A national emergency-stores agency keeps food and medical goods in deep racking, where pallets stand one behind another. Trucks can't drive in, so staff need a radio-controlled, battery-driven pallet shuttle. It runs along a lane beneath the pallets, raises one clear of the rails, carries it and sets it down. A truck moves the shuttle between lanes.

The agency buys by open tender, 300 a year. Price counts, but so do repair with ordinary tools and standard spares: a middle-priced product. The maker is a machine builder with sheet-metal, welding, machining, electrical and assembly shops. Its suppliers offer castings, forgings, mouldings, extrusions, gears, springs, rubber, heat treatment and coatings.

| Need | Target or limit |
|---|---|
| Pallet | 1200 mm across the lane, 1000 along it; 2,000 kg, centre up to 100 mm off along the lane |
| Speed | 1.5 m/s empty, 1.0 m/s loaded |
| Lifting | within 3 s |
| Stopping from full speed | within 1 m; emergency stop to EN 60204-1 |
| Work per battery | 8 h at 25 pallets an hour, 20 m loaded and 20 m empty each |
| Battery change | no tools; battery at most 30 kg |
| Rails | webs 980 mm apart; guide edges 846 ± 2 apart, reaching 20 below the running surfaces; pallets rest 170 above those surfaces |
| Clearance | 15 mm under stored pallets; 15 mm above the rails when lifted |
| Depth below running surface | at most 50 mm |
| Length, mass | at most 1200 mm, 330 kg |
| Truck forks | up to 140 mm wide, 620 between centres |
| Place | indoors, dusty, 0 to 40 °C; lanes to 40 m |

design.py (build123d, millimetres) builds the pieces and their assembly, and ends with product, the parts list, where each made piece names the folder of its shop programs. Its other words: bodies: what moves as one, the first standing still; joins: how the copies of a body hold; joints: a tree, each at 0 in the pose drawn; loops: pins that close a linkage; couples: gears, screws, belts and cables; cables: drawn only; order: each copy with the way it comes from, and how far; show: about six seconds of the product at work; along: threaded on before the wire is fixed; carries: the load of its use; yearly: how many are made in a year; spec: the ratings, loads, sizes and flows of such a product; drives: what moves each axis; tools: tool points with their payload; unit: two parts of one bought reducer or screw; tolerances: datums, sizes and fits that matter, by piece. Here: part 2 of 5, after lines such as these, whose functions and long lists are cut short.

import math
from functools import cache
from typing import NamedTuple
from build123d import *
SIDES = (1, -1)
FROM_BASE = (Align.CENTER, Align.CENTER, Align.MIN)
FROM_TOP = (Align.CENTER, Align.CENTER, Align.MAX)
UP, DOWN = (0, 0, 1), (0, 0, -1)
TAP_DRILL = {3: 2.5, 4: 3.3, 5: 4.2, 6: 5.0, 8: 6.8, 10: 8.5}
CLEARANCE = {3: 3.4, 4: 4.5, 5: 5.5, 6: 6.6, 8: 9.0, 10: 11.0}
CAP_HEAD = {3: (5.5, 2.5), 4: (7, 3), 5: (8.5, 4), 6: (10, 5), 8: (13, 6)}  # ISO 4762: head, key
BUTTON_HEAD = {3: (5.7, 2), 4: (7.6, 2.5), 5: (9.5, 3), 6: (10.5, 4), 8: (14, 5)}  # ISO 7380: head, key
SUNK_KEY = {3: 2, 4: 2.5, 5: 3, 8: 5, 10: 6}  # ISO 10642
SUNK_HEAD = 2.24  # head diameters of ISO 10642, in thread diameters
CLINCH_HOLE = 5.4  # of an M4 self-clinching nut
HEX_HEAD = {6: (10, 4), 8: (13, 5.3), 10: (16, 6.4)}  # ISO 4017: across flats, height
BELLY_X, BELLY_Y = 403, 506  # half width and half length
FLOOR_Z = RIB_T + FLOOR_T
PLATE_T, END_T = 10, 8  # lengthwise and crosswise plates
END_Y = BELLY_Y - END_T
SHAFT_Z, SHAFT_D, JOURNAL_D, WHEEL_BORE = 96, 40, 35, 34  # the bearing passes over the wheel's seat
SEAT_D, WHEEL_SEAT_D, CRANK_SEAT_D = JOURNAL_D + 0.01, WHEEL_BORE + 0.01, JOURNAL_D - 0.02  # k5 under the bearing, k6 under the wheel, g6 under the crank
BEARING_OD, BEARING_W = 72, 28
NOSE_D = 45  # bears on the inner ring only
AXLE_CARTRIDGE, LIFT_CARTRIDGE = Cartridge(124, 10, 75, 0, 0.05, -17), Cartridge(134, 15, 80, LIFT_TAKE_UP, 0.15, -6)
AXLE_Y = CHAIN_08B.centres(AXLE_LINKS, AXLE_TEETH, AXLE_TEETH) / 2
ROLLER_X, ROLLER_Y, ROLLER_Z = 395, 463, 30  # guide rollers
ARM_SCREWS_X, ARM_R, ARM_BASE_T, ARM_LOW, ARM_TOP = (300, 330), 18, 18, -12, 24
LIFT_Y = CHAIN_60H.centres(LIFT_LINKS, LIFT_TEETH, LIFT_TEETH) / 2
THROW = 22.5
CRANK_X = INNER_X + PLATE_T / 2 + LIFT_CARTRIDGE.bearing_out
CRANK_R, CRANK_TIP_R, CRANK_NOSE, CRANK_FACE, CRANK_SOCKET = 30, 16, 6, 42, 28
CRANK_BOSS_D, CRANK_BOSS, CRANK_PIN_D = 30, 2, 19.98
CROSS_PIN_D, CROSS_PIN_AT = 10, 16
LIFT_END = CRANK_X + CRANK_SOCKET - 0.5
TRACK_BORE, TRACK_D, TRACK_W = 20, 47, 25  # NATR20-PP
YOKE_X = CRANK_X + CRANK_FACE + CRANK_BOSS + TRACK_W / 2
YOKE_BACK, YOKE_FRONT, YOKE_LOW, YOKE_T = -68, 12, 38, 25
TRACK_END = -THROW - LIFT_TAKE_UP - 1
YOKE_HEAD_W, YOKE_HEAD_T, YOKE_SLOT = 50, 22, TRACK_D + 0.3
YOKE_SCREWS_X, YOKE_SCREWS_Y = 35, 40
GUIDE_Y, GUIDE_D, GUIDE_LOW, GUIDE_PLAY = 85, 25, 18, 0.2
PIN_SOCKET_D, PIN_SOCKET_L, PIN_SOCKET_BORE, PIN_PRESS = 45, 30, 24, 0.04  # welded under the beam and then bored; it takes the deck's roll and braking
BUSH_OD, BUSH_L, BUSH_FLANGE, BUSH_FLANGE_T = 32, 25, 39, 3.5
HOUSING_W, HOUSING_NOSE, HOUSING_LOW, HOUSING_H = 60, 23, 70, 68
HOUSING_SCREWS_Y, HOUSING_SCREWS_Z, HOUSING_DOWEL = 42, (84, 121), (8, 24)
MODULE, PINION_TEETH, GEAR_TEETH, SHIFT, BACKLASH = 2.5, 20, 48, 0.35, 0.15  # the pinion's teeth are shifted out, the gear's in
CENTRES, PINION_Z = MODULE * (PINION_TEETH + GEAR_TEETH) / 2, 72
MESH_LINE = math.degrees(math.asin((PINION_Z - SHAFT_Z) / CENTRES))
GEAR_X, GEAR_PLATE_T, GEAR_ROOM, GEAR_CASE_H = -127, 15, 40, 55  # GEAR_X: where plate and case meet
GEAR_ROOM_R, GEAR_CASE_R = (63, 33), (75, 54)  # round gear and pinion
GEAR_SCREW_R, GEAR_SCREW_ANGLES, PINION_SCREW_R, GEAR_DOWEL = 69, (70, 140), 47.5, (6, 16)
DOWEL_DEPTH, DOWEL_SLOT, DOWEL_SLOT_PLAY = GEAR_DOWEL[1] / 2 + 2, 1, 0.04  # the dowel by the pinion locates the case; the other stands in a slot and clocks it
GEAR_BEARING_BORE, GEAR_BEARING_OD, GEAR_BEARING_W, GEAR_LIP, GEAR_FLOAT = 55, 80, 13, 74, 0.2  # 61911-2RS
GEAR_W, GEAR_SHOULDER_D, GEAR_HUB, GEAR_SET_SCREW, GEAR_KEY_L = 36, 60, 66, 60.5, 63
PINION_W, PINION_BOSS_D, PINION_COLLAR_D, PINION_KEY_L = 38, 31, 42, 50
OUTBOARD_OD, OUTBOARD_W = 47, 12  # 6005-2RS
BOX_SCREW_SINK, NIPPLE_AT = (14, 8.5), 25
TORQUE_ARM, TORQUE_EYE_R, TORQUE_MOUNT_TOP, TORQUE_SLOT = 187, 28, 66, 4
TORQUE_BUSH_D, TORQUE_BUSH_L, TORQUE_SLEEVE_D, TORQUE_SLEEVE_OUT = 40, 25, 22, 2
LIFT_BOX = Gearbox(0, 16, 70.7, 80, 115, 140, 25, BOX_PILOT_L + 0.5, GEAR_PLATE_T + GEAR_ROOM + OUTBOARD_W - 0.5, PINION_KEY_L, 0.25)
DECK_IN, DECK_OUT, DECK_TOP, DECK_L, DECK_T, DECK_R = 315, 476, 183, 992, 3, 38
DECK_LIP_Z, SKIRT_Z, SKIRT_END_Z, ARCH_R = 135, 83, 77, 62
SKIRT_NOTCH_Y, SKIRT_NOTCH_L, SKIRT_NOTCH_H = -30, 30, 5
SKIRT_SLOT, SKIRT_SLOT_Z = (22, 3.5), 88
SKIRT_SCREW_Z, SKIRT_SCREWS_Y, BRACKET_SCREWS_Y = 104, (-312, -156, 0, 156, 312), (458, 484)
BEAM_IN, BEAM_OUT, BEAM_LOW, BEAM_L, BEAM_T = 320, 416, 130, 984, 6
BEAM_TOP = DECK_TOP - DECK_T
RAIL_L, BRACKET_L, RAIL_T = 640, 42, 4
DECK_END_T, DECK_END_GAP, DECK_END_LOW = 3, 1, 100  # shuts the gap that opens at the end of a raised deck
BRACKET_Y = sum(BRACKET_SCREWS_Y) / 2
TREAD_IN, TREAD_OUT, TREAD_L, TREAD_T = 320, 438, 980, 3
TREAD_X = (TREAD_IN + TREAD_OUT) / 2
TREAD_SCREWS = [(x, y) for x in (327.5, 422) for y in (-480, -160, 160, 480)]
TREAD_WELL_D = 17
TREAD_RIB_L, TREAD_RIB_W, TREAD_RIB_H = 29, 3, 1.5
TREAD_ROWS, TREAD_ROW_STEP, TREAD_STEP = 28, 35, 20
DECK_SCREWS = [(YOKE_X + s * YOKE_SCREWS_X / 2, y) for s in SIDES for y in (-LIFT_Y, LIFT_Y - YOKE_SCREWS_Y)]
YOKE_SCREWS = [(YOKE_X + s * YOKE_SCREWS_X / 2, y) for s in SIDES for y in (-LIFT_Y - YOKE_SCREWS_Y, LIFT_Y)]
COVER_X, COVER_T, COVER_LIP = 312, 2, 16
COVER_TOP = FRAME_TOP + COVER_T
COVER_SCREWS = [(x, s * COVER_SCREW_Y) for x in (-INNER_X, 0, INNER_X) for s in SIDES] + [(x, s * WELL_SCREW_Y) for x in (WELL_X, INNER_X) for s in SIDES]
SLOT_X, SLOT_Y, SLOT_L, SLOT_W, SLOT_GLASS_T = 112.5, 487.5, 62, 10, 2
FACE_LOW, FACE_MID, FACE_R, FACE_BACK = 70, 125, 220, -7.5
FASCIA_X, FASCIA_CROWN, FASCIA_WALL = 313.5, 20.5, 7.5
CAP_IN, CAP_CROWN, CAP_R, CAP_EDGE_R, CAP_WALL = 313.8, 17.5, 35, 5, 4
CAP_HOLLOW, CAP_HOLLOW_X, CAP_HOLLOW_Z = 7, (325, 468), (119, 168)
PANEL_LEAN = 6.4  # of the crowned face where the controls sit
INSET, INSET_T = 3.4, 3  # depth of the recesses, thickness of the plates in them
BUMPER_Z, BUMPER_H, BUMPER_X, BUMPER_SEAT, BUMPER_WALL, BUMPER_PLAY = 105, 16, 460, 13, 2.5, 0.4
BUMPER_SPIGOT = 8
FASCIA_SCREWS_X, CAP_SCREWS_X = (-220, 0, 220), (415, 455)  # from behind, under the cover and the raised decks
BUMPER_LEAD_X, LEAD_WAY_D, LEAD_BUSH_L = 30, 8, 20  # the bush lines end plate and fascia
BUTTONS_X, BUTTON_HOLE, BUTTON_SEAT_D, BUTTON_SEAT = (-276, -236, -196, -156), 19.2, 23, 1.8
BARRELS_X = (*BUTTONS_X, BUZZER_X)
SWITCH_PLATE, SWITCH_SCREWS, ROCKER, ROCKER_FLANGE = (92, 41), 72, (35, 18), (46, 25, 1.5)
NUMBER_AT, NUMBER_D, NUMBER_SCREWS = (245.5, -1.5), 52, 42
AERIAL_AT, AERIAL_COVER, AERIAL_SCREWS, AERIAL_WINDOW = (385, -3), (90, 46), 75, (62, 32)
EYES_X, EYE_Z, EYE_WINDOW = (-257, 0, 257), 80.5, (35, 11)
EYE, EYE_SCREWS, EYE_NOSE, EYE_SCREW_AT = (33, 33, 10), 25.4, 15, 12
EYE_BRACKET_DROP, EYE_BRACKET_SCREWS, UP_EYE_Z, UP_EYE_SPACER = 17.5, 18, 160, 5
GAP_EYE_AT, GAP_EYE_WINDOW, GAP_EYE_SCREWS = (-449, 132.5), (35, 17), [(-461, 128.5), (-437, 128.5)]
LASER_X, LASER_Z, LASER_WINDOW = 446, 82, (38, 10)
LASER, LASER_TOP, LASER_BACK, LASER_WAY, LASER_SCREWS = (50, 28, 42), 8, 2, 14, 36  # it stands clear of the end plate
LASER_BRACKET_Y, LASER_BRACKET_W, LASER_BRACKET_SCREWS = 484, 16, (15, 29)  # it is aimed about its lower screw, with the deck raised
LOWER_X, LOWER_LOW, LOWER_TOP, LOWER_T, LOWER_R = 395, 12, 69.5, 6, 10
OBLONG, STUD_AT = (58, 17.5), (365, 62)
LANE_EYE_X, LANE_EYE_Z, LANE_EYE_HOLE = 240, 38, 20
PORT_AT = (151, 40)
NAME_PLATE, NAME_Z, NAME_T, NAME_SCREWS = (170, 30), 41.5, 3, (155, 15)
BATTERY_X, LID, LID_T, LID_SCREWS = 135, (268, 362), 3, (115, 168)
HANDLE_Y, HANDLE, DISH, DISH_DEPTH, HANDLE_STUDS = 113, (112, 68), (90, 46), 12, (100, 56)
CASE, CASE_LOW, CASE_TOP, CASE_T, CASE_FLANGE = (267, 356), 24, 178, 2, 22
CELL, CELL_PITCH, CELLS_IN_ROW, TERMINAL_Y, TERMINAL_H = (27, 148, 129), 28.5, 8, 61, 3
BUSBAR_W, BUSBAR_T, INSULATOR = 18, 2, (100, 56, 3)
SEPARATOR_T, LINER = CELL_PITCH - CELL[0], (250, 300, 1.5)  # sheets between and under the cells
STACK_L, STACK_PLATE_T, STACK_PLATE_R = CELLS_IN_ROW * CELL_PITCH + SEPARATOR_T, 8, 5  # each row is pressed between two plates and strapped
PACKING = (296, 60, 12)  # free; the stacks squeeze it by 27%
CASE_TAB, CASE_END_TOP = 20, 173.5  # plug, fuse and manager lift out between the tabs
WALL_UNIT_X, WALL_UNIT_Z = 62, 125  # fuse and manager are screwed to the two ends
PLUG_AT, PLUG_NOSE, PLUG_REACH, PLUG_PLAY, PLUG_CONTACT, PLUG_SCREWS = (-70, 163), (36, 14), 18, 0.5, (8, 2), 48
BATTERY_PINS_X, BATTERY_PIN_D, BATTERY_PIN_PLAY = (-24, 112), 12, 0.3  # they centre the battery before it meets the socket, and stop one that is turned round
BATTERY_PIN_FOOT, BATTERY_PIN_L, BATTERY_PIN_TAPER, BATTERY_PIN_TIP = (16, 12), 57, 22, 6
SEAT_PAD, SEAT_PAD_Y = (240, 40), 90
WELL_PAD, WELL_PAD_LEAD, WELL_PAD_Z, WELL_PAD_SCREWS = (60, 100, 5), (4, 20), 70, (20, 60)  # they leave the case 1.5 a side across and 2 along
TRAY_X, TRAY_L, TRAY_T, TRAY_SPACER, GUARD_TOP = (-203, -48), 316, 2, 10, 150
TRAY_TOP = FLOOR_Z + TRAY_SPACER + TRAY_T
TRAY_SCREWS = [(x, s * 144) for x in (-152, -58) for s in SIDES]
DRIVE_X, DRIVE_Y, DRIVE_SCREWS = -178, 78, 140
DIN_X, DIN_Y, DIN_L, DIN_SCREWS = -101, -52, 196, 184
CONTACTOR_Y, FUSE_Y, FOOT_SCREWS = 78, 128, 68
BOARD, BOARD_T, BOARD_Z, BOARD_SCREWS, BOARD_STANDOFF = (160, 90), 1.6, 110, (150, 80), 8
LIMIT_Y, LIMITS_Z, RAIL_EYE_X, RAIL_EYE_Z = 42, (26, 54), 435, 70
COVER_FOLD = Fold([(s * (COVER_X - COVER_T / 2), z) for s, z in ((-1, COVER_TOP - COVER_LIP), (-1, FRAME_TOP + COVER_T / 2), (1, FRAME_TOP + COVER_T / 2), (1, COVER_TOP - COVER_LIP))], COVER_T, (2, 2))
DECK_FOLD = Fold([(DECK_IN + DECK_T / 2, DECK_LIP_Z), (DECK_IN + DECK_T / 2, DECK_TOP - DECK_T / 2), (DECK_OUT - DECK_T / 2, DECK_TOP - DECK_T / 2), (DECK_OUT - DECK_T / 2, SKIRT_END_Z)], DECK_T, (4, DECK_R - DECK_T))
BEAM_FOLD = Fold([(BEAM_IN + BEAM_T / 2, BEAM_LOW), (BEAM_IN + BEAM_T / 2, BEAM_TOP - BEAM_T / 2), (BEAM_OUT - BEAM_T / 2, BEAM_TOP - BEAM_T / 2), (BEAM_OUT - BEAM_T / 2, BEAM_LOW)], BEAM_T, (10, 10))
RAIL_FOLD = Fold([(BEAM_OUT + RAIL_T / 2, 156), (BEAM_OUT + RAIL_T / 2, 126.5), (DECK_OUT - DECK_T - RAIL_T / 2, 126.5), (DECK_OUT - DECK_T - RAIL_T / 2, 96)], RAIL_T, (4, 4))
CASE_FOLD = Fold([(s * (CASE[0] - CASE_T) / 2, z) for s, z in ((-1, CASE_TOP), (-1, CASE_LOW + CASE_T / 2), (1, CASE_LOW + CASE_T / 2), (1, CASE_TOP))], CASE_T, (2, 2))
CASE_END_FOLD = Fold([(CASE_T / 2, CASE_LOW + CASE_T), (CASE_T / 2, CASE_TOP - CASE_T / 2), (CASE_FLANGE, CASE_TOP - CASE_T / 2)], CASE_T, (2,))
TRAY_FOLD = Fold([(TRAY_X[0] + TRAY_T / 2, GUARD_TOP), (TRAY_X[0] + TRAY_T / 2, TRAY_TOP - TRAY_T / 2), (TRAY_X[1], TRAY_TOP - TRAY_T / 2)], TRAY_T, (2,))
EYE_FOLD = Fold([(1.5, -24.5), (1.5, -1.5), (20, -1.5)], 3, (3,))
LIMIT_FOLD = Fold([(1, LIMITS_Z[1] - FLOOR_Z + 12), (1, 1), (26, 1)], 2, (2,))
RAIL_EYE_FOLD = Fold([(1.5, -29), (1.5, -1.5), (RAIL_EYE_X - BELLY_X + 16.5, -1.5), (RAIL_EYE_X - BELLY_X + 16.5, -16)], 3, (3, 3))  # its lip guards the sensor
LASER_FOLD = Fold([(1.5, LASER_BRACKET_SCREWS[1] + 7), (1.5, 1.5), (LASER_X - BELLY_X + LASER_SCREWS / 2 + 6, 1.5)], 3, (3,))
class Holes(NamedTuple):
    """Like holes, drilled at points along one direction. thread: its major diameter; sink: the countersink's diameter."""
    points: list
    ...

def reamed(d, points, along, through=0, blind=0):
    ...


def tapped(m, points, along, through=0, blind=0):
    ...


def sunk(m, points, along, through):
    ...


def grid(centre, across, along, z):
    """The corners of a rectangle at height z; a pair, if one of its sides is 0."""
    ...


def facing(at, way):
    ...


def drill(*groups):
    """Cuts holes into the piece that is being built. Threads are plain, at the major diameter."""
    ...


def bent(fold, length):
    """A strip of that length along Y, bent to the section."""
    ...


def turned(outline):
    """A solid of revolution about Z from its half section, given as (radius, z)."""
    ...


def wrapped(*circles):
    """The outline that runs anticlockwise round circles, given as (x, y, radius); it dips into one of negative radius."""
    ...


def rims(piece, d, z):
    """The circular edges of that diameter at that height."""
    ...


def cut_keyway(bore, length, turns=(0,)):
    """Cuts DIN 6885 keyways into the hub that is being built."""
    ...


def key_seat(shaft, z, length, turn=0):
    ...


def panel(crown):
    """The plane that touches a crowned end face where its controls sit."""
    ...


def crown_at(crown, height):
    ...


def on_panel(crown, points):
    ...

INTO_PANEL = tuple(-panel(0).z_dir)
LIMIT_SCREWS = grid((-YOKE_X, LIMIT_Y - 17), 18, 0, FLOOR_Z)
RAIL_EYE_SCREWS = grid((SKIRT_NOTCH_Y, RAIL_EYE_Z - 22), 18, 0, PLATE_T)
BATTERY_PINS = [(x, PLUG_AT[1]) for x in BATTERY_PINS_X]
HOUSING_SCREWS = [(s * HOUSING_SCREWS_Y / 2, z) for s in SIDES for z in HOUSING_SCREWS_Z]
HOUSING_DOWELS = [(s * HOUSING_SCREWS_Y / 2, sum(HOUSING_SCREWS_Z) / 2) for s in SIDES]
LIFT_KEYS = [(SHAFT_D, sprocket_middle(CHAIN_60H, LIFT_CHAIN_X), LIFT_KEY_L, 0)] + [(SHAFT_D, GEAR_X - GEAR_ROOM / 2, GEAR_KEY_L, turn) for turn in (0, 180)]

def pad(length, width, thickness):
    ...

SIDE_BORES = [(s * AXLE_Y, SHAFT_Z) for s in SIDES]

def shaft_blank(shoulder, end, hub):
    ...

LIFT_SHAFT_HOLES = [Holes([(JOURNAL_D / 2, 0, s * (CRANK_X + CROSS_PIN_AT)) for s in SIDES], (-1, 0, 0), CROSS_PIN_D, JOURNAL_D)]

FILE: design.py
def make_lift_shaft():
    with BuildPart() as shaft:
        add(shaft_blank(CRANK_X - BEARING_W, LIFT_END, CRANK_SEAT_D))
        add([key_seat(*key) for key in LIFT_KEYS], mode=Mode.SUBTRACT)
        drill(*LIFT_SHAFT_HOLES)
    return shaft.part


def tip_radius(teeth, shift):
    return MODULE * (teeth / 2 + 1 + shift)


def spur_outline(teeth, shift):
    """Involute teeth of 20 degrees with the root that a hob leaves; one tooth points along +X."""
    pitch, pressure, tip_r = MODULE * teeth / 2, math.radians(20), 0.3 * MODULE
    base, outer = pitch * math.cos(pressure), tip_radius(teeth, shift)
    half = (math.pi * MODULE / 2 - BACKLASH) / 2 + shift * MODULE * math.tan(pressure)
    depth = (1.25 - shift) * MODULE - tip_r
    corner = half + depth * math.tan(pressure) + tip_r / math.cos(pressure)  # middle of the hob's rounded tip
    flank = []
    for k in range(5):
        slant = (math.pi / 2 - pressure) * k / 4
        x, y = pitch - depth - tip_r * math.cos(slant), -depth * math.tan(slant) - tip_r * math.sin(slant)
        flank.append((math.hypot(x, y), math.atan2(y, x) + (corner + depth * math.tan(slant)) / pitch))
    for k in range(1, 6):
        r = flank[4][0] + (outer - flank[4][0]) * k / 5
        roll = math.acos(base / r)
        flank.append((r, half / pitch + math.tan(pressure) - pressure - math.tan(roll) + roll))
    edges, step = [], 2 * math.pi / teeth
    for k in range(teeth):
        point = lambda r, a: Vector(r * math.cos(k * step + a), r * math.sin(k * step + a))
        rising, falling = [point(r, -a) for r, a in flank], [point(r, a) for r, a in flank]
        edges += [Edge.make_spline(rising), Edge.make_three_point_arc(rising[-1], point(outer, 0), falling[-1]), Edge.make_spline(falling[::-1]),
                  Edge.make_three_point_arc(falling[0], point(flank[0][0], step / 2), point(flank[0][0], step - flank[0][1]))]
    return Face(Wire(edges))


# The gear unit's pieces have z = 0 where plate and case meet; on those two, X points from the gear to the pinion.
PINION_FACES, GEAR_FACES = [((-GEAR_ROOM - width) / 2, (width - GEAR_ROOM) / 2) for width in (PINION_W, GEAR_W)]
PINION_END = GEAR_PLATE_T - LIFT_BOX.shoulder


def make_pinion():
    with BuildPart() as pinion:
        extrude(spur_outline(PINION_TEETH, SHIFT).moved(Pos(0, 0, PINION_FACES[0])), amount=PINION_W)
        Cylinder(PINION_BOSS_D / 2, GEAR_ROOM, align=FROM_TOP)  # bears on the outboard bearing's inner ring
        with Locations((0, 0, PINION_END)):
            Cylinder(PINION_COLLAR_D / 2, PINION_END - PINION_FACES[1], align=FROM_TOP)  # lengthens the key
            Cylinder(LIFT_BOX.shaft / 2, PINION_END + GEAR_ROOM, align=FROM_TOP, mode=Mode.SUBTRACT)
        cut_keyway(LIFT_BOX.shaft, GEAR_ROOM)
    return pinion.part


GEAR_SEAT_D, GEAR_HUB_D = GEAR_BEARING_BORE + 0.01, GEAR_BEARING_BORE - 0.2  # k5; the left bearing passes over the hub
GEAR_HOLES = [tapped(6, [(0, GEAR_HUB_D / 2, -GEAR_SET_SCREW)], (0, -1, 0), through=(GEAR_HUB_D - SHAFT_D) / 2 + 1)]


def gear_ends(seat=GEAR_SEAT_D):
    """Half sections of the gear's hub end and its short end, each from the tip to the teeth."""
    hub, r, shoulder, left = GEAR_HUB_D / 2, seat / 2, GEAR_SHOULDER_D / 2, -GEAR_ROOM - GEAR_BEARING_W
    return ([(hub - 0.5, -GEAR_HUB), (hub, 0.5 - GEAR_HUB), (hub, left - 1), (r, left), (r, -GEAR_ROOM), (shoulder, -GEAR_ROOM), (shoulder, GEAR_FACES[0])],
            [(r - 0.5, GEAR_BEARING_W), (r, GEAR_BEARING_W - 0.5), (r, 0), (shoulder, 0), (shoulder, GEAR_FACES[1])])


def make_lift_gear():
    left, right = gear_ends()
    with BuildPart() as gear:
        extrude(spur_outline(GEAR_TEETH, -SHIFT).moved(Pos(0, 0, GEAR_FACES[0])), amount=GEAR_W)
        add(turned([(0, -GEAR_HUB), *left, *right[::-1], (0, GEAR_BEARING_W)]))
        Cylinder(SHAFT_D / 2, 2 * GEAR_HUB, mode=Mode.SUBTRACT)
        cut_keyway(SHAFT_D, GEAR_HUB, (0, 180))
        drill(*GEAR_HOLES)
    return gear.part


GEAR_SCREW_AT = ([(GEAR_SCREW_R * math.cos(math.radians(angle)), s * GEAR_SCREW_R * math.sin(math.radians(angle)), 0) for angle in GEAR_SCREW_ANGLES for s in SIDES]
                 + grid((CENTRES, 0), 0, 2 * PINION_SCREW_R, 0))
GEAR_DOWEL_AT = [(-GEAR_SCREW_R, 0, 0), (CENTRES + PINION_SCREW_R, 0, 0)]
BOX_SCREW_AT = grid((CENTRES, 0), LIFT_BOX.bolts, LIFT_BOX.bolts, 0)
GEAR_PLATE_BORES = [(0, GEAR_LIP), (CENTRES, LIFT_BOX.pilot), (TORQUE_ARM, TORQUE_BUSH_D)]  # place on X, diameter
GEAR_PLATE_HOLES = [tapped(6, GEAR_SCREW_AT, UP, through=GEAR_PLATE_T), reamed(GEAR_DOWEL[0], GEAR_DOWEL_AT, UP, through=GEAR_PLATE_T),
                    Holes(BOX_SCREW_AT, UP, CLEARANCE[8], GEAR_PLATE_T), Holes(BOX_SCREW_AT, UP, *BOX_SCREW_SINK)]


def lead_in(x, d, z, way):
    """Breaks the mouth of a seat in the piece that is being built."""
    with Locations(facing((x, 0, z), way)):
        Cone(d / 2 + 0.5, d / 2, 0.5, align=FROM_BASE, mode=Mode.SUBTRACT)


def gear_plate_outline():
    """Round the gear, the gearbox's screws and the arm's eye; it dips under the rear axle."""
    axle = Vector(AXLE_Y - LIFT_Y, 0).rotate(Axis.Z, -MESH_LINE)
    return wrapped((0, 0, GEAR_CASE_R[0]), (CENTRES + LIFT_BOX.bolts / 2, -LIFT_BOX.bolts / 2, 13), (TORQUE_ARM, 0, TORQUE_EYE_R), (axle.X, axle.Y, -SHAFT_D / 2 - 4), (CENTRES + 22, 48, 22))


def make_gear_plate():
    with BuildPart() as plate:
        extrude(gear_plate_outline(), amount=GEAR_PLATE_T, dir=UP)
        for x, d in GEAR_PLATE_BORES:
            with Locations((x, 0)):
                Cylinder(d / 2, GEAR_PLATE_T, align=FROM_BASE, mode=Mode.SUBTRACT)
        Cylinder(GEAR_BEARING_OD / 2, GEAR_BEARING_W, align=FROM_BASE, mode=Mode.SUBTRACT)
        lead_in(0, GEAR_BEARING_OD, 0, UP)
        for x, d in GEAR_PLATE_BORES[1:]:
            lead_in(x, d, GEAR_PLATE_T, DOWN)
        drill(*GEAR_PLATE_HOLES)
    return plate.part


CASE_SIDE = Vector(1, 0).rotate(Axis.Z, math.degrees(math.acos((GEAR_CASE_R[0] - GEAR_CASE_R[1]) / CENTRES)))  # out of the gear case's upper flat
NIPPLE = Vector(CENTRES, 0, -GEAR_ROOM / 2) + CASE_SIDE * GEAR_CASE_R[1] + CASE_SIDE.rotate(Axis.Z, 90) * NIPPLE_AT  # its way ends at the mesh
GEAR_CASE_HOLES = [Holes(GEAR_SCREW_AT, DOWN, CLEARANCE[6], GEAR_CASE_H), reamed(GEAR_DOWEL[0], GEAR_DOWEL_AT[1:], DOWN, blind=DOWEL_DEPTH),
                   Holes([tuple(NIPPLE)], tuple(-CASE_SIDE), TAP_DRILL[6], 38, 6, 8)]
GEAR_SEAT_FLOOR = -GEAR_ROOM - GEAR_BEARING_W - GEAR_FLOAT


def gear_case_outline():
    return wrapped((0, 0, GEAR_CASE_R[0]), (CENTRES, 0, GEAR_CASE_R[1]))


def gear_room():
    with BuildSketch() as room:
        Circle(GEAR_ROOM_R[0])
        with Locations((CENTRES, 0)):
            Circle(GEAR_ROOM_R[1])
    return room.sketch


def dowel_slot():
    with BuildSketch() as slot:
        with Locations(GEAR_DOWEL_AT[0]):
            SlotCenterToCenter(DOWEL_SLOT, GEAR_DOWEL[0] + DOWEL_SLOT_PLAY)
    return slot.sketch


def make_gear_case():
    """Holds the grease and the left bearings of gear and pinion; two dowels line it up with the plate."""
    with BuildPart() as case:
        extrude(gear_case_outline(), amount=GEAR_CASE_H, dir=DOWN)
        extrude(gear_room(), amount=GEAR_ROOM, dir=DOWN, mode=Mode.SUBTRACT)
        extrude(dowel_slot(), amount=DOWEL_DEPTH, dir=DOWN, mode=Mode.SUBTRACT)
        Cylinder(GEAR_BEARING_OD / 2, -GEAR_SEAT_FLOOR, align=FROM_TOP, mode=Mode.SUBTRACT)
        Cylinder(GEAR_LIP / 2, GEAR_CASE_H, align=FROM_TOP, mode=Mode.SUBTRACT)
        with Locations((CENTRES, 0)):
            Cylinder(OUTBOARD_OD / 2, GEAR_CASE_H, align=FROM_TOP, mode=Mode.SUBTRACT)
        lead_in(0, GEAR_BEARING_OD, -GEAR_ROOM, DOWN)
        lead_in(CENTRES, OUTBOARD_OD, -GEAR_CASE_H, UP)
        drill(*GEAR_CASE_HOLES)
    return case.part


CRANK_SHOULDER = CRANK_FACE + CRANK_BOSS
CRANK_TOP = CRANK_SHOULDER + TRACK_W - 0.2
CRANK_HOLES = [tapped(8, [(THROW, 0, CRANK_TOP)], DOWN, blind=17),
               Holes([(-CRANK_R, 0, CROSS_PIN_AT)], (1, 0, 0), CROSS_PIN_D, CRANK_R + THROW + CRANK_TIP_R)]


def crank_outline():
    slant = math.acos((CRANK_R - CRANK_TIP_R) / THROW)
    hub, tip = (CRANK_R * math.cos(slant), CRANK_R * math.sin(slant)), (THROW + CRANK_TIP_R * math.cos(slant), CRANK_TIP_R * math.sin(slant))
    with BuildSketch() as outline:
        with BuildLine():
            ThreePointArc(hub, (-CRANK_R, 0), (hub[0], -hub[1]))
            Line((hub[0], -hub[1]), (tip[0], -tip[1]))
            ThreePointArc((tip[0], -tip[1]), (THROW + CRANK_TIP_R, 0), tip)
            Line(tip, hub)
        make_face()
    return outline.sketch


def crank_body():
    with BuildPart() as crank:
        extrude(crank_outline().moved(Pos(0, 0, CRANK_NOSE)), amount=CRANK_FACE - CRANK_NOSE, dir=UP)
        Cylinder(NOSE_D / 2, CRANK_NOSE, align=FROM_BASE)
        with Locations((THROW, 0, CRANK_FACE)):
            Cylinder(CRANK_BOSS_D / 2, CRANK_BOSS, align=FROM_BASE)
        fillet(rims(crank, NOSE_D, CRANK_NOSE) + rims(crank, CRANK_BOSS_D, CRANK_FACE), 0.8)
    return crank.part


def make_crank():
    with BuildPart() as crank:
        add(crank_body())
        with Locations((THROW, 0, CRANK_SHOULDER)):
            Cylinder(CRANK_PIN_D / 2, CRANK_TOP - CRANK_SHOULDER, align=FROM_BASE)
        chamfer(crank.edges().sort_by(Axis.Z)[-1], 0.5)
        Cylinder(JOURNAL_D / 2, CRANK_SOCKET, align=FROM_BASE, mode=Mode.SUBTRACT)
        Cone(JOURNAL_D / 2 + 0.5, JOURNAL_D / 2, 0.5, align=FROM_BASE, mode=Mode.SUBTRACT)
        drill(*CRANK_HOLES)
    return crank.part


YOKE_TOP = BEAM_TOP - BEAM_T
YOKE_SLOT_Z = SHAFT_Z - THROW + (TRACK_D - YOKE_SLOT) / 2  # the upper track rests on the roller
YOKE_HOLES = [tapped(8, [(y, YOKE_TOP, s * YOKE_SCREWS_X / 2) for y in (0, -YOKE_SCREWS_Y) for s in SIDES], (0, -1, 0), through=YOKE_HEAD_T)]


def yoke_outline():
    with BuildSketch() as outline:
        with Locations((YOKE_BACK, YOKE_LOW)):
            Rectangle(YOKE_FRONT - YOKE_BACK, YOKE_TOP - YOKE_LOW, align=(Align.MIN, Align.MIN))
        fillet(outline.vertices().group_by(Axis.Y)[0].sort_by(Axis.X)[0], 34)
        with Locations((YOKE_FRONT, YOKE_SLOT_Z)):
            SlotCenterToCenter(2 * (YOKE_FRONT - TRACK_END), YOKE_SLOT, mode=Mode.SUBTRACT)
        chamfer(outline.vertices().group_by(Axis.X)[-1].sort_by(Axis.Y)[1:3], 1)
        with Locations(((YOKE_BACK + YOKE_FRONT) / 2, 127)):
            SlotOverall(52, 28, mode=Mode.SUBTRACT)
    return outline.sketch


def yoke_body():
    with BuildPart() as yoke:
        extrude(yoke_outline(), amount=YOKE_T / 2, both=True)
        with Locations((YOKE_BACK, YOKE_TOP)):
            Box(YOKE_FRONT - YOKE_BACK, YOKE_HEAD_T, YOKE_HEAD_W, align=(Align.MIN, Align.MAX, Align.CENTER))
        fillet(yoke.edges().filter_by(Axis.X).filter_by(lambda e: abs(e.center().Y - YOKE_TOP + YOKE_HEAD_T) < 0.01 and abs(e.center().Z) < YOKE_T / 2 + 0.01), 1)
    return yoke.part


def make_yoke():
    with BuildPart() as yoke:
        add(yoke_body())
        drill(*YOKE_HOLES)
    return yoke.part


GUIDE_L, SPIGOT_L, SPIGOT_D = YOKE_TOP - GUIDE_LOW, PIN_SOCKET_L + 1, PIN_SOCKET_BORE + PIN_PRESS
GUIDE_HOLES = [tapped(8, [(0, 0, GUIDE_L)], DOWN, blind=21)]


def make_guide_pin():
    with BuildPart() as pin:
        Cylinder((GUIDE_D - GUIDE_PLAY) / 2, GUIDE_L - SPIGOT_L, align=FROM_BASE)
        Cylinder(SPIGOT_D / 2, GUIDE_L, align=FROM_BASE)
        chamfer(rims(pin, GUIDE_D - GUIDE_PLAY, 0) + rims(pin, SPIGOT_D, GUIDE_L), 1)
        drill(*GUIDE_HOLES)
    return pin.part


def make_pin_socket():
    """Its mouth lies on z = 0."""
    with BuildPart() as socket:
        Cylinder(PIN_SOCKET_D / 2, PIN_SOCKET_L, align=FROM_BASE)
        Cylinder(PIN_SOCKET_BORE / 2, PIN_SOCKET_L, align=FROM_BASE, mode=Mode.SUBTRACT)
        chamfer(rims(socket, PIN_SOCKET_BORE, 0), 0.5)
    return socket.part


HOUSING_BACK = BELLY_X - PLATE_T - YOKE_X
HOUSING_HOLES = [tapped(8, [(HOUSING_BACK, y, z - HOUSING_LOW) for y, z in HOUSING_SCREWS], (-1, 0, 0), blind=18),
                 reamed(HOUSING_DOWEL[0], [(HOUSING_BACK, y, z - HOUSING_LOW) for y, z in HOUSING_DOWELS], (-1, 0, 0), blind=HOUSING_DOWEL[1] - PLATE_T + 2)]


def housing_outline():
    with BuildSketch() as outline:
        with Locations((-HOUSING_NOSE, 0)):
            Rectangle(HOUSING_NOSE + HOUSING_BACK, HOUSING_W, align=(Align.MIN, Align.CENTER))
        fillet(outline.vertices().group_by(Axis.X)[0], 20)
    return outline.sketch


def make_guide_housing():
    with BuildPart() as housing:
        extrude(housing_outline(), amount=HOUSING_H)
        Cylinder(BUSH_OD / 2, HOUSING_H, align=FROM_BASE, mode=Mode.SUBTRACT)
        chamfer(rims(housing, BUSH_OD, 0) + rims(housing, BUSH_OD, HOUSING_H), 0.5)
        drill(*HOUSING_HOLES)
    return housing.part


# ---- Decks, drawn as the right one stands; the left one is its mirror image.

BEAM_HOLES = [Holes([(x, y, BEAM_TOP) for x, y in DECK_SCREWS], DOWN, CLEARANCE[8], BEAM_T),
              sunk(8, [(x, y, BEAM_TOP) for x, y in YOKE_SCREWS + [(YOKE_X, s * GUIDE_Y) for s in SIDES]], DOWN, BEAM_T)]


@cache
def make_beam_right():
    with BuildPart() as beam:
        add(bent(BEAM_FOLD, BEAM_L))
        with BuildSketch(Plane.YZ.offset(BEAM_OUT)):
            with Locations(*SIDE_BORES):
                Circle(AXLE_CARTRIDGE.flange / 2 + 3)  # clears the axles' cartridges
        extrude(amount=-BEAM_T, mode=Mode.SUBTRACT)
        drill(*BEAM_HOLES)
    return beam.part


def make_beam_left():
    return mirror(make_beam_right(), Plane.YZ)


SKIRT_X = DECK_OUT - DECK_T
RAIL_HOLES = [tapped(4, [(SKIRT_X, y, SKIRT_SCREW_Z) for y in SKIRT_SCREWS_Y], (-1, 0, 0), through=RAIL_T)]
BRACKET_HOLES = [tapped(4, [(SKIRT_X, y - BRACKET_Y, SKIRT_SCREW_Z) for y in BRACKET_SCREWS_Y], (-1, 0, 0), through=RAIL_T)]


def make_skirt_rail():
    with BuildPart() as rail:
        add(bent(RAIL_FOLD, RAIL_L))
        drill(*RAIL_HOLES)
    return rail.part


def make_skirt_bracket():
    with BuildPart() as bracket:
        add(bent(RAIL_FOLD, BRACKET_L))
        drill(*BRACKET_HOLES)
    return bracket.part


def make_deck_end():
    """Stands on the beam's end, just inside the cover; its inner part clears the side plate and the cables."""
    inner, outer, top, step = DECK_IN + DECK_T + DECK_END_GAP, SKIRT_X - DECK_END_GAP, BEAM_TOP - DECK_END_GAP, BEAM_OUT - BEAM_T
    with BuildPart() as end:
        with BuildSketch() as outline:
            Polygon((inner, top), (inner, DECK_LIP_Z), (step, DECK_LIP_Z), (step, DECK_END_LOW), (outer, DECK_END_LOW), (outer, top), align=None)
            fillet(outline.vertices().filter_by(lambda v: v.X + v.Y < outer + top - 1), 4)
            fillet(outline.vertices().sort_by(lambda v: v.X + v.Y)[-1], DECK_R - DECK_T - DECK_END_GAP)
        extrude(amount=DECK_END_T / 2, both=True)
    return end.part


SKIRT_SCREWS = [(DECK_OUT, y, SKIRT_SCREW_Z) for y in (*SKIRT_SCREWS_Y, *[s * y for s in SIDES for y in BRACKET_SCREWS_Y])]
DECK_HOLES = [tapped(4, [(x, y, DECK_TOP) for x, y in TREAD_SCREWS], DOWN, through=DECK_T), sunk(4, SKIRT_SCREWS, (-1, 0, 0), DECK_T)]


def wheel_arch():
    """The arch, cut square to the sheet where it runs up into the shoulder."""
    radius, wires = DECK_R - DECK_T / 2, []
    for x in (DECK_OUT - 10, DECK_OUT + 2):
        points = []
        for angle in range(0, 181, 10):
            y, z = ARCH_R * math.cos(math.radians(angle)), SHAFT_Z + ARCH_R * math.sin(math.radians(angle))
            lean = math.asin(max(z - DECK_TOP + DECK_R, 0) / radius)
            points.append((x, y, z + (x - DECK_OUT + DECK_R - radius * math.cos(lean)) * math.tan(lean)))
        legs = Wire.make_polygon([points[-1], (x, -ARCH_R, FACE_LOW), (x, ARCH_R, FACE_LOW), points[0]], close=False)
        wires.append(Wire([Edge.make_spline(points), *legs.edges()]))
    return Solid.make_loft(wires, ruled=True)


@cache
def make_deck_cover_right():
    with BuildPart() as cover:
        add(bent(DECK_FOLD, DECK_L))
        with BuildSketch(Plane.YZ.offset(DECK_OUT)):
            with Locations((0, SKIRT_Z)):
                Rectangle(2 * AXLE_Y, SKIRT_Z, align=(Align.CENTER, Align.MAX))
            with Locations((SKIRT_NOTCH_Y, SKIRT_Z)):
                RectangleRounded(SKIRT_NOTCH_L, 2 * SKIRT_NOTCH_H, 2)
            with Locations((0, SKIRT_SLOT_Z)):
                SlotOverall(*SKIRT_SLOT)
        extrude(amount=-DECK_T, mode=Mode.SUBTRACT)
        with Locations(*[(0, s * AXLE_Y, 0) for s in SIDES]):
            add(wheel_arch(), mode=Mode.SUBTRACT)
        with Locations(*[(x, y, DECK_TOP) for x, y in DECK_SCREWS]):
            Cylinder(CLEARANCE[8] / 2, DECK_T, align=FROM_TOP, mode=Mode.SUBTRACT)
        drill(*DECK_HOLES)
    return cover.part


def make_deck_cover_left():
    return mirror(make_deck_cover_right(), Plane.YZ)


TREAD_HOLES = [sunk(4, [(x - TREAD_X, y, TREAD_T) for x, y in TREAD_SCREWS], DOWN, TREAD_T)]
TREAD_WELLS = [(x - TREAD_X, y) for x, y in DECK_SCREWS]


def tread_ribs():
    """Herringbone rows of four and five ribs, as (x, y, angle); ribs that would meet a screw are left out."""
    ribs, screws = [], [((x, y), TREAD_WELL_D / 2) for x, y in TREAD_WELLS] + [(p[:2], CLEARANCE[4] / 2 + 1) for p in TREAD_HOLES[0].points]
    for row in range(TREAD_ROWS):
        count, angle = (5, 45) if row % 2 else (4, -45)
        for k in range(count):
            x, y = (k - (count - 1) / 2) * TREAD_STEP, (row - (TREAD_ROWS - 1) / 2) * TREAD_ROW_STEP
            way, reach = Vector(1, 0).rotate(Axis.Z, angle), (TREAD_RIB_L - TREAD_RIB_W) / 2
            gap = lambda p: (p - way * max(-reach, min(reach, p.dot(way)))).length
            if all(gap(Vector(at) - Vector(x, y)) > r + TREAD_RIB_W / 2 + TREAD_RIB_H + 0.8 * TREAD_T for at, r in screws):
                ribs.append((x, y, angle))
    return ribs


@cache
def make_tread_right():
    with BuildPart() as rib:
        with BuildSketch():
            SlotOverall(TREAD_RIB_L + 2 * TREAD_RIB_H, TREAD_RIB_W + 2 * TREAD_RIB_H)
        extrude(amount=TREAD_RIB_H, taper=45)
    with BuildPart() as tread:
        with BuildSketch():
            Rectangle(TREAD_OUT - TREAD_IN, TREAD_L)
            with Locations(*TREAD_WELLS):
                Circle(TREAD_WELL_D / 2, mode=Mode.SUBTRACT)
        extrude(amount=TREAD_T)
        for z, mode in ((TREAD_T, Mode.ADD), (0, Mode.SUBTRACT)):  # embossed from below
            with Locations(*[Location((x, y, z), angle) for x, y, angle in tread_ribs()]):
                add(rib.part, mode=mode)
        drill(*TREAD_HOLES)
    return tread.part


def make_tread_left():
    return mirror(make_tread_right(), Plane.YZ)


# ---- Top cover and ends

def make_top_cover():
    with BuildPart() as cover:
        add(bent(COVER_FOLD, 2 * END_Y))
        with BuildSketch(Plane.XY.offset(COVER_TOP)):
            with Locations((BATTERY_X, 0)):
                RectangleRounded(LID[0] + 3, LID[1] + 3, 2)
            with GridLocations(2 * SLOT_X, 2 * SLOT_Y, 2, 2):
                Rectangle(SLOT_L, SLOT_W)
            with GridLocations(2 * COVER_X, 2 * END_Y, 2, 2):
                Rectangle(16, 16)  # corner reliefs
            with Locations(*COVER_SCREWS):
                Circle(CLEARANCE[5] / 2)
        extrude(amount=-COVER_LIP, mode=Mode.SUBTRACT)
    return cover.part


def make_slot_glass():
    with BuildPart() as glass:
        with BuildSketch():
            RectangleRounded(SLOT_L + 12, SLOT_W + 8, 2)
        extrude(amount=SLOT_GLASS_T)
    return glass.part


def fascia_section():
    """The extrusion, as (height, distance from the end plate): crowned skin, top flange, bumper groove on a rib that takes the screws, bottom lip."""
    plane, half = panel(FASCIA_CROWN).offset(-FASCIA_WALL), (BUMPER_H + BUMPER_PLAY) / 2
    back = lambda y: (y, plane.origin.Z - (y - plane.origin.Y) * math.tan(math.radians(PANEL_LEAN)))
    skin = lambda y: (y, crown_at(FASCIA_CROWN, y))
    low, high, flange = BUMPER_Z - half, BUMPER_Z + half, COVER_TOP - 4
    with BuildSketch() as section:
        with BuildLine():
            ThreePointArc(skin(FACE_LOW), skin(EYE_Z), skin(low))
            Polyline(skin(low), (low, BUMPER_SEAT), (high, BUMPER_SEAT), skin(high))
            ThreePointArc(skin(high), skin(FACE_MID), skin(COVER_TOP))
            Polyline(skin(COVER_TOP), (COVER_TOP, FACE_BACK), (flange, FACE_BACK), back(flange), back(high + 4), (high + 4, 0),
                     (low - 4, 0), (low - 4, BUMPER_SEAT), (FACE_LOW + 4, BUMPER_SEAT - 3), (FACE_LOW + 4, 0), (FACE_LOW, 0), skin(FACE_LOW))
        make_face()
        fillet(section.vertices().group_by(Axis.X)[-1].sort_by(Axis.Y)[-1], 2.5)
    return section.sketch


SWITCH_SCREW_AT = grid((0, 0), SWITCH_SCREWS, 0, -INSET)
NUMBER_SCREW_AT = grid(NUMBER_AT, NUMBER_SCREWS, 0, -INSET)
AERIAL_SCREW_AT = grid(AERIAL_AT, AERIAL_SCREWS, 0, -INSET)
FASCIA_HOLES = [tapped(5, [(x, BUMPER_Z, 0) for x in FASCIA_SCREWS_X], UP, through=BUMPER_SEAT), Holes([(BUMPER_LEAD_X, BUMPER_Z, 0)], UP, LEAD_WAY_D + 1, BUMPER_SEAT)]
PANEL_HOLES = [tapped(3, on_panel(FASCIA_CROWN, SWITCH_SCREW_AT + NUMBER_SCREW_AT), INTO_PANEL, through=FASCIA_WALL - INSET)]
MILL_R = 1.6  # inside corners of the milled windows


def eye_windows():
    with BuildSketch() as windows:
        with Locations(*[(x, EYE_Z) for x in EYES_X]):
            RectangleRounded(*EYE_WINDOW, MILL_R)
    return windows.sketch


@cache
def make_rear_fascia():
    with BuildPart() as fascia:
        extrude(Plane.YZ * fascia_section(), amount=FASCIA_X, both=True)
        extrude(eye_windows(), amount=FASCIA_CROWN, mode=Mode.SUBTRACT)
        drill(*FASCIA_HOLES)
    return fascia.part

def panel_cuts():
    """The front fascia's recesses and windows, as (outline, depth below the panel plane)."""
    with BuildSketch() as insets:
        SlotOverall(SWITCH_PLATE[0] + 0.6, SWITCH_PLATE[1] + 0.6)
        with Locations(NUMBER_AT):
            Circle(NUMBER_D / 2 + 0.3)
    with BuildSketch() as seats:
        with Locations(*[(x, 0) for x in BARRELS_X]):
            Circle(BUTTON_SEAT_D / 2)
    with BuildSketch() as flange:
        RectangleRounded(ROCKER_FLANGE[0] + 0.4, ROCKER_FLANGE[1] + 0.4, 3.2)
    with BuildSketch() as through:
        RectangleRounded(ROCKER[0] + 2, ROCKER[1] + 2, 3.2)
        with Locations(*[(x, 0) for x in BARRELS_X]):
            Circle(BUTTON_HOLE / 2)
    return [(insets.sketch, INSET), (seats.sketch, BUTTON_SEAT), (flange.sketch, INSET + ROCKER_FLANGE[2]), (through.sketch, FASCIA_WALL + 0.5)]


def make_front_fascia():
    with BuildPart() as fascia:
        add(make_rear_fascia())
        for outline, depth in panel_cuts():
            extrude(panel(FASCIA_CROWN).offset(1) * outline, amount=-depth - 1, mode=Mode.SUBTRACT)
        drill(*PANEL_HOLES)
    return fascia.part


def cap_outline(side, inset=0, past=0):
    """The corner cap from the front, its top and outer side inset; past: how far the other two sides run on."""
    with BuildSketch() as outline:
        with Locations((side * (CAP_IN - past + DECK_OUT - inset) / 2, FACE_LOW - past)):
            Rectangle(DECK_OUT - inset - CAP_IN + past, COVER_TOP - inset - FACE_LOW + past, align=(Align.CENTER, Align.MIN))
        fillet(outline.vertices().group_by(Axis.Y)[-1].sort_by(Axis.X)[-1 if side > 0 else 0], CAP_R - inset)
    return outline.sketch


def cap_hollow(side):
    (x0, x1), (y0, y1) = CAP_HOLLOW_X, CAP_HOLLOW_Z
    with BuildSketch() as hollow:
        with Locations((side * (x0 + x1) / 2, (y0 + y1) / 2)):
            Rectangle(x1 - x0, y1 - y0)
        corners = hollow.vertices().sort_by(lambda v: side * v.X + v.Y)
        fillet(corners[:-1], 6.5)
        fillet(hollow.vertices().sort_by(lambda v: side * v.X + v.Y)[-1], CAP_R - 10)
    return hollow.sketch


def cap_groove(side):
    with BuildSketch() as groove:
        with Locations((side * (BUMPER_X + CAP_IN - 20) / 2, BUMPER_Z)):
            SlotCenterToCenter(BUMPER_X - CAP_IN + 20, BUMPER_H + BUMPER_PLAY)
    return groove.sketch


def cap_windows(side):
    with BuildSketch() as windows:
        with Locations((side * LASER_X, LASER_Z)):
            RectangleRounded(*LASER_WINDOW, 2.1)
        if side < 0:
            with Locations(GAP_EYE_AT):
                RectangleRounded(*GAP_EYE_WINDOW, 2.1)
    return windows.sketch


def cap_holes(side):
    return [tapped(5, [(side * x, BUMPER_Z, 0) for x in CAP_SCREWS_X], UP, through=BUMPER_SEAT)]


def corner_cap(side):
    with BuildPart() as cap:
        extrude(cap_outline(side).moved(Pos(0, 0, FACE_BACK)), amount=CAP_CROWN - FACE_BACK + 1)
        with Locations((0, FACE_MID, CAP_CROWN - FACE_R)):
            Cylinder(FACE_R, 3 * DECK_OUT, rotation=(0, 90, 0), mode=Mode.INTERSECT)
        skin = cap.faces().sort_by(Axis.Z)[-1]
        fillet([e for e in skin.edges() if abs(e.center().X) > CAP_IN + 1 and e.center().Y > FACE_LOW + 1], CAP_EDGE_R)
        extrude(cap_outline(side, CAP_WALL, 10), amount=FACE_BACK, mode=Mode.SUBTRACT)  # room for the end plate's wing
        extrude(cap_hollow(side), amount=CAP_HOLLOW, mode=Mode.SUBTRACT)
        extrude(cap_groove(side).moved(Pos(0, 0, BUMPER_SEAT)), amount=CAP_CROWN, mode=Mode.SUBTRACT)
        extrude(cap_windows(side), amount=CAP_CROWN, mode=Mode.SUBTRACT)
        drill(*cap_holes(side))
    return cap.part


def make_window_cap():
    return corner_cap(-1)


def aerial_cuts():
    """The aerial cover's recess and the window behind it, as (outline, depth below the panel plane)."""
    with BuildSketch() as inset:
        with Locations(AERIAL_AT):
            SlotOverall(AERIAL_COVER[0] + 0.6, AERIAL_COVER[1] + 0.6)
    with BuildSketch() as window:
        with Locations(AERIAL_AT):
            SlotOverall(*AERIAL_WINDOW)
    return [(inset.sketch, INSET), (window.sketch, 12)]


AERIAL_HOLES = [tapped(3, on_panel(CAP_CROWN, AERIAL_SCREW_AT), INTO_PANEL, through=7)]


def make_aerial_cap():
    with BuildPart() as cap:
        add(corner_cap(1))
        for outline, depth in aerial_cuts():
            extrude(panel(CAP_CROWN).offset(1) * outline, amount=-depth - 1, mode=Mode.SUBTRACT)
        drill(*AERIAL_HOLES)
    return cap.part


def inset_holes(spacing):
    return [sunk(3, grid((0, 0), spacing, 0, INSET_T), DOWN, INSET_T)]


def make_aerial_cover():
    with BuildPart() as cover:
        with BuildSketch():
            SlotOverall(*AERIAL_COVER)
        extrude(amount=INSET_T)
        drill(*inset_holes(AERIAL_SCREWS))
    return cover.part


def make_switch_plate():
    with BuildPart() as plate:
        with BuildSketch():
            SlotOverall(*SWITCH_PLATE)
            Rectangle(*ROCKER, mode=Mode.SUBTRACT)
        extrude(amount=INSET_T)
        drill(*inset_holes(SWITCH_SCREWS))
    return plate.part


def make_number_plate():
    with BuildPart() as plate:
        Cylinder(NUMBER_D / 2, INSET_T, align=FROM_BASE)
        drill(*inset_holes(NUMBER_SCREWS))
    return plate.part


def bumper_section(inset=0):
    """A D that stands on Y = 0."""
    r = BUMPER_H / 2 - inset
    with BuildSketch() as section:
        with BuildLine():
            Polyline((-r, BUMPER_H / 2), (-r, inset), (r, inset), (r, BUMPER_H / 2))
            ThreePointArc((r, BUMPER_H / 2), (0, BUMPER_H - inset), (-r, BUMPER_H / 2))
        make_face()
    return section.sketch


BUMPER_HOLES = [Holes([(BUMPER_LEAD_X, 0, 0)], UP, 6, BUMPER_WALL + 1)]


def make_bumper():
    with BuildPart() as bumper:
        extrude(Plane.YZ * (bumper_section() - bumper_section(BUMPER_WALL)), amount=BUMPER_X, both=True)
        drill(*BUMPER_HOLES)
    return bumper.part


def make_bumper_plug():
    r = BUMPER_H / 2
    with BuildPart() as plug:
        Cylinder(r, r, align=FROM_BASE)
        with Locations((0, 0, r)):
            Sphere(r, rotation=(0, 0, 180))
        split(bisect_by=Plane.YZ)
        extrude(Plane.YZ * bumper_section(BUMPER_WALL), amount=BUMPER_SPIGOT, dir=(-1, 0, 0))
    return plug.part


def make_lower_plate():
    with BuildPart() as plate:
        with BuildSketch() as outline:
            with Locations((0, LOWER_LOW)):
                Rectangle(2 * LOWER_X, LOWER_TOP - LOWER_LOW, align=(Align.CENTER, Align.MIN))
            fillet(outline.vertices().group_by(Axis.Y)[0], LOWER_R)
            with Locations(*[(s * sum(ARM_SCREWS_X) / 2, ROLLER_Z) for s in SIDES]):
                SlotOverall(*OBLONG, mode=Mode.SUBTRACT)
            with Locations(*[(s * LANE_EYE_X, LANE_EYE_Z) for s in SIDES]):
                Circle(LANE_EYE_HOLE / 2, mode=Mode.SUBTRACT)
            with Locations(PORT_AT):
                Circle(BUTTON_HOLE / 2, mode=Mode.SUBTRACT)
        extrude(amount=LOWER_T)
        drill(*LOWER_HOLES)
    return plate.part


LOWER_HOLES = [Holes(grid((0, NAME_Z), *NAME_SCREWS, LOWER_T), DOWN, CLEARANCE[4], LOWER_T)]
NAME_HOLES = [sunk(4, grid((0, 0), *NAME_SCREWS, NAME_T), DOWN, NAME_T)]


def make_name_plate():
    with BuildPart() as plate:
        with BuildSketch():
            RectangleRounded(*NAME_PLATE, 3)
        extrude(amount=NAME_T)
        drill(*NAME_HOLES)
    return plate.part


# ---- Sensor brackets, tray and board

EYE_BRACKET_HOLES = [tapped(3, grid((EYE_SCREW_AT, 0), 0, EYE_SCREWS, 0), DOWN, through=EYE_FOLD.t)]
PROXIMITY_HOLE, BRACKET_W = 12.4, 33


def make_eye_bracket():
    with BuildPart() as bracket:
        add(bent(EYE_FOLD, BRACKET_W))
        with BuildSketch(Plane.YZ):
            with Locations(*[(s * EYE_BRACKET_SCREWS / 2, -EYE_BRACKET_DROP) for s in SIDES]):
                SlotCenterToCenter(2, CLEARANCE[4], rotation=90)
        extrude(amount=EYE_FOLD.t, mode=Mode.SUBTRACT)
        drill(*EYE_BRACKET_HOLES)
    return bracket.part


EYE_SPACER_HOLES = [Holes(grid((0, 0), 0, EYE_SCREWS, UP_EYE_SPACER), DOWN, CLEARANCE[3], UP_EYE_SPACER)]


def make_eye_spacer():
    with BuildPart() as spacer:
        with BuildSketch():
            RectangleRounded(16, 38, 3)
        extrude(amount=UP_EYE_SPACER)
        drill(*EYE_SPACER_HOLES)
    return spacer.part


def make_limit_bracket():
    with BuildPart() as bracket:
        add(bent(LIMIT_FOLD, BRACKET_W))
        drill(Holes([(0, 0, z - FLOOR_Z) for z in LIMITS_Z], (1, 0, 0), PROXIMITY_HOLE, LIMIT_FOLD.t),
              Holes([(LIMIT_Y - y, x + YOKE_X, 0) for x, y, _ in LIMIT_SCREWS], UP, CLEARANCE[4], LIMIT_FOLD.t))
    return bracket.part


def make_rail_bracket():
    with BuildPart() as bracket:
        add(bent(RAIL_EYE_FOLD, BRACKET_W))
        drill(Holes([(RAIL_EYE_X - BELLY_X, 0, 0)], DOWN, PROXIMITY_HOLE, RAIL_EYE_FOLD.t),
              Holes([(0, y - SKIRT_NOTCH_Y, z - RAIL_EYE_Z) for y, z, _ in RAIL_EYE_SCREWS], (1, 0, 0), CLEARANCE[4], RAIL_EYE_FOLD.t))
    return bracket.part


LASER_BRACKET_HOLES = [tapped(3, grid((LASER_X - BELLY_X, 0), LASER_SCREWS, 0, 0), UP, through=LASER_FOLD.t)]


def make_laser_bracket():
    pivot, clamp = LASER_BRACKET_SCREWS
    with BuildPart() as bracket:
        add(bent(LASER_FOLD, LASER_BRACKET_W))
        with BuildSketch(Plane.YZ):
            with Locations((0, pivot)):
                Circle(CLEARANCE[4] / 2)
            with Locations((0, clamp)):
                SlotCenterToCenter(1, CLEARANCE[4])  # 2 degrees up or down
        extrude(amount=LASER_FOLD.t, mode=Mode.SUBTRACT)
        drill(*LASER_BRACKET_HOLES)
    return bracket.part


DRIVE_SCREW_AT = [p for s in SIDES for p in grid((DRIVE_X, s * DRIVE_Y), 0, DRIVE_SCREWS, TRAY_TOP)]
DIN_SCREW_AT = grid((DIN_X, DIN_Y), 0, DIN_SCREWS, TRAY_TOP)
FOOT_SCREW_AT = [p for y in (CONTACTOR_Y, FUSE_Y) for p in grid((DIN_X, y), FOOT_SCREWS, 0, TRAY_TOP)]
TRAY_NUTS = Holes(DRIVE_SCREW_AT + DIN_SCREW_AT + FOOT_SCREW_AT, DOWN, CLINCH_HOLE, TRAY_T)


def make_tray():
    """Carries the drives and controls; its flange guards them from the chains."""
    with BuildPart() as tray:
        add(bent(TRAY_FOLD, TRAY_L))
        drill(Holes([(x, y, TRAY_TOP) for x, y in TRAY_SCREWS], DOWN, CLEARANCE[4], TRAY_T), TRAY_NUTS)
    return tray.part


BOARD_HOLE = 3.2


def make_interface_board():
    with BuildPart() as board:
        with BuildSketch():
            Rectangle(*BOARD)
            with GridLocations(*BOARD_SCREWS, 2, 2):
                Circle(BOARD_HOLE / 2, mode=Mode.SUBTRACT)
        extrude(amount=BOARD_T)
    return board.part


# ---- Battery, about its own middle

PLUG_SCREW_AT = grid(PLUG_AT, PLUG_SCREWS, 0, CASE_LOW)
PLUG_MOUTH = [side + 2 * PLUG_PLAY + 2 for side in PLUG_NOSE]


def make_battery_case():
    with BuildPart() as case:
        add(bent(CASE_FOLD, CASE[1]))
        with Locations((*PLUG_AT, CASE_LOW)):
            Box(*PLUG_MOUTH, CASE_T, align=FROM_BASE, mode=Mode.SUBTRACT)
        drill(Holes(PLUG_SCREW_AT, UP, CLEARANCE[4], CASE_T), Holes([(x, y, CASE_LOW) for x, y in BATTERY_PINS], UP, BATTERY_PIN_D + 2 * BATTERY_PIN_PLAY, CASE_T))
    return case.part


CASE_END_W = CASE[0] - 2 * CASE_T
CASE_NUTS = Holes([(CASE[1] / 2 - LID_SCREWS[1], k * LID_SCREWS[0], CASE_TOP) for k in (-1, 0, 1)], DOWN, CLINCH_HOLE, CASE_T)
WALL_UNIT_HOLES = Holes(grid((0, WALL_UNIT_X), 0, PLUG_SCREWS, WALL_UNIT_Z), (1, 0, 0), CLEARANCE[4], CASE_T)
LID_SCREW_AT = [(k * LID_SCREWS[0], s * LID_SCREWS[1]) for k in (-1, 0, 1) for s in SIDES]


def make_battery_end():
    with BuildPart() as end:
        add(bent(CASE_END_FOLD, CASE_END_W))
        fillet(end.edges().filter_by(Axis.X).group_by(Axis.Z)[0], 2.5)  # clears the case's bends
        with Locations(*grid((0, 0), 0, LID_SCREWS[0], CASE_END_TOP)):
            Box(2 * CASE_FLANGE, LID_SCREWS[0] - CASE_TAB, CASE_FLANGE, align=FROM_BASE, mode=Mode.SUBTRACT)
        drill(CASE_NUTS, WALL_UNIT_HOLES)
    return end.part


def make_battery_lid():
    with BuildPart() as lid:
        with BuildSketch():
            RectangleRounded(*LID, 2)
            with Locations(*LID_SCREW_AT):
                Circle(CLEARANCE[4] / 2, mode=Mode.SUBTRACT)
            with Locations((0, -HANDLE_Y), (0, HANDLE_Y)):
                RectangleRounded(DISH[0] + 1, DISH[1] + 1, 4, mode=Mode.SUBTRACT)
                with GridLocations(*HANDLE_STUDS, 2, 2):
                    Circle(CLEARANCE[4] / 2, mode=Mode.SUBTRACT)
        extrude(amount=LID_T)
    return lid.part


def make_busbar():
    with BuildPart() as bar:
        with BuildSketch():
            SlotCenterToCenter(CELL_PITCH, BUSBAR_W)
            with GridLocations(CELL_PITCH, 0, 2, 1):
                Circle(CLEARANCE[6] / 2, mode=Mode.SUBTRACT)
        extrude(amount=BUSBAR_T)
    return bar.part


def make_separator():
    return pad(*CELL[1:], SEPARATOR_T)


def make_liner():
    return pad(*LINER)


def stack_plate_section():
    with BuildSketch() as section:
        Rectangle(STACK_PLATE_T, CELL[1], align=(Align.MIN, Align.CENTER))
        fillet(section.vertices().group_by(Axis.X)[-1], STACK_PLATE_R)  # the straps run round these
    return section.sketch


def make_stack_plate():
    with BuildPart() as plate:
        extrude(stack_plate_section(), amount=CELL[2] / 2, both=True)
    return plate.part


def make_cell_packing():
    return pad(*PACKING)


def make_insulator():
    """Between a handle's dish and the terminals under it."""
    return pad(*INSULATOR)


def make_seat_pad():
    return pad(*SEAT_PAD, CASE_LOW - FLOOR_Z)


WELL_PAD_HOLES = [sunk(4, [(WELL_PAD[2], z, 0) for z in WELL_PAD_SCREWS], (-1, 0, 0), WELL_PAD[2])]


def well_pad_section():
    """X out of the wall, Y up; its top is a ramp."""
    (_, height, t), (lead, ramp) = WELL_PAD, WELL_PAD_LEAD
    with BuildSketch() as section:
        Polygon((0, 0), (t, 0), (t, height - ramp), (t - lead, height), (0, height), align=None)
    return section.sketch


def make_well_pad():
    with BuildPart() as block:
        extrude(well_pad_section(), amount=WELL_PAD[0] / 2, both=True)
        drill(*WELL_PAD_HOLES)
    return block.part


BATTERY_PIN = [(BATTERY_PIN_TIP / 2, BATTERY_PIN_L), (BATTERY_PIN_D / 2, BATTERY_PIN_L - BATTERY_PIN_TAPER), (BATTERY_PIN_D / 2, BATTERY_PIN_FOOT[1]),
               (BATTERY_PIN_FOOT[0] / 2, BATTERY_PIN_FOOT[1]), (BATTERY_PIN_FOOT[0] / 2, 0)]
BATTERY_PIN_HOLES = [tapped(5, [(0, 0, 0)], UP, blind=14)]


def make_battery_pin():
    with BuildPart() as pin:
        add(turned([(0, 0), *BATTERY_PIN[::-1], (0, BATTERY_PIN_L)]))
        drill(*BATTERY_PIN_HOLES)
    return pin.part



def cut_socket(key, top, depth):
    """Cuts a hexagon socket into the screw that is being built."""
    hexagon = Wire.make_polygon([Vector(key / math.sqrt(3), 0, top).rotate(Axis.Z, 60 * k) for k in range(6)])
    extrude(Face(hexagon), amount=-depth, mode=Mode.SUBTRACT)


@cache
def make_cap_screw(m, length):
    head, key = CAP_HEAD[m]
    with BuildPart() as screw:
        add(turned([(0, -length), (0.4 * m, -length), (m / 2, 0.1 * m - length), (m / 2, 0), (head / 2, 0), (head / 2, 0.9 * m), (head / 2 - 0.1 * m, m), (0, m)]))
        cut_socket(key, m, 0.55 * m)
    return screw.part


@cache
def make_button_screw(m, length):
    head, key = BUTTON_HEAD[m]
    with BuildPart() as screw:
        with BuildSketch(Plane.XZ):
            with BuildLine():
                Polyline((0.65 * key, 0.55 * m), (0, 0.55 * m), (0, -length), (0.4 * m, -length), (m / 2, 0.1 * m - length), (m / 2, 0), (head / 2, 0), (head / 2, 0.08 * m))
                RadiusArc((head / 2, 0.08 * m), (0.65 * key, 0.55 * m), -0.6 * head)
            make_face()
        revolve(axis=Axis.Z)
        cut_socket(key, 0.55 * m, 0.35 * m)
    return screw.part


@cache
def make_sunk_screw(m, length):
    with BuildPart() as screw:
        add(turned([(0, -length), (0.4 * m, -length), (m / 2, 0.1 * m - length), (m / 2, (1 - SUNK_HEAD) * m / 2), (SUNK_HEAD * m / 2, 0), (0, 0)]))
        cut_socket(SUNK_KEY[m], 0, 0.4 * m)
    return screw.part


@cache
def make_hex_screw(m, length):
    flats, height = HEX_HEAD[m]
    with BuildPart() as screw:
        with BuildSketch():
            RegularPolygon(flats / 2, 6, major_radius=False)
        extrude(amount=height)
        add(turned([(0, -length), (0.42 * m, -length), (m / 2, 0.08 * m - length), (m / 2, 0), (0, 0)]))
    return screw.part


CARRIAGE_L, CARRIAGE_THREAD = 60, 22
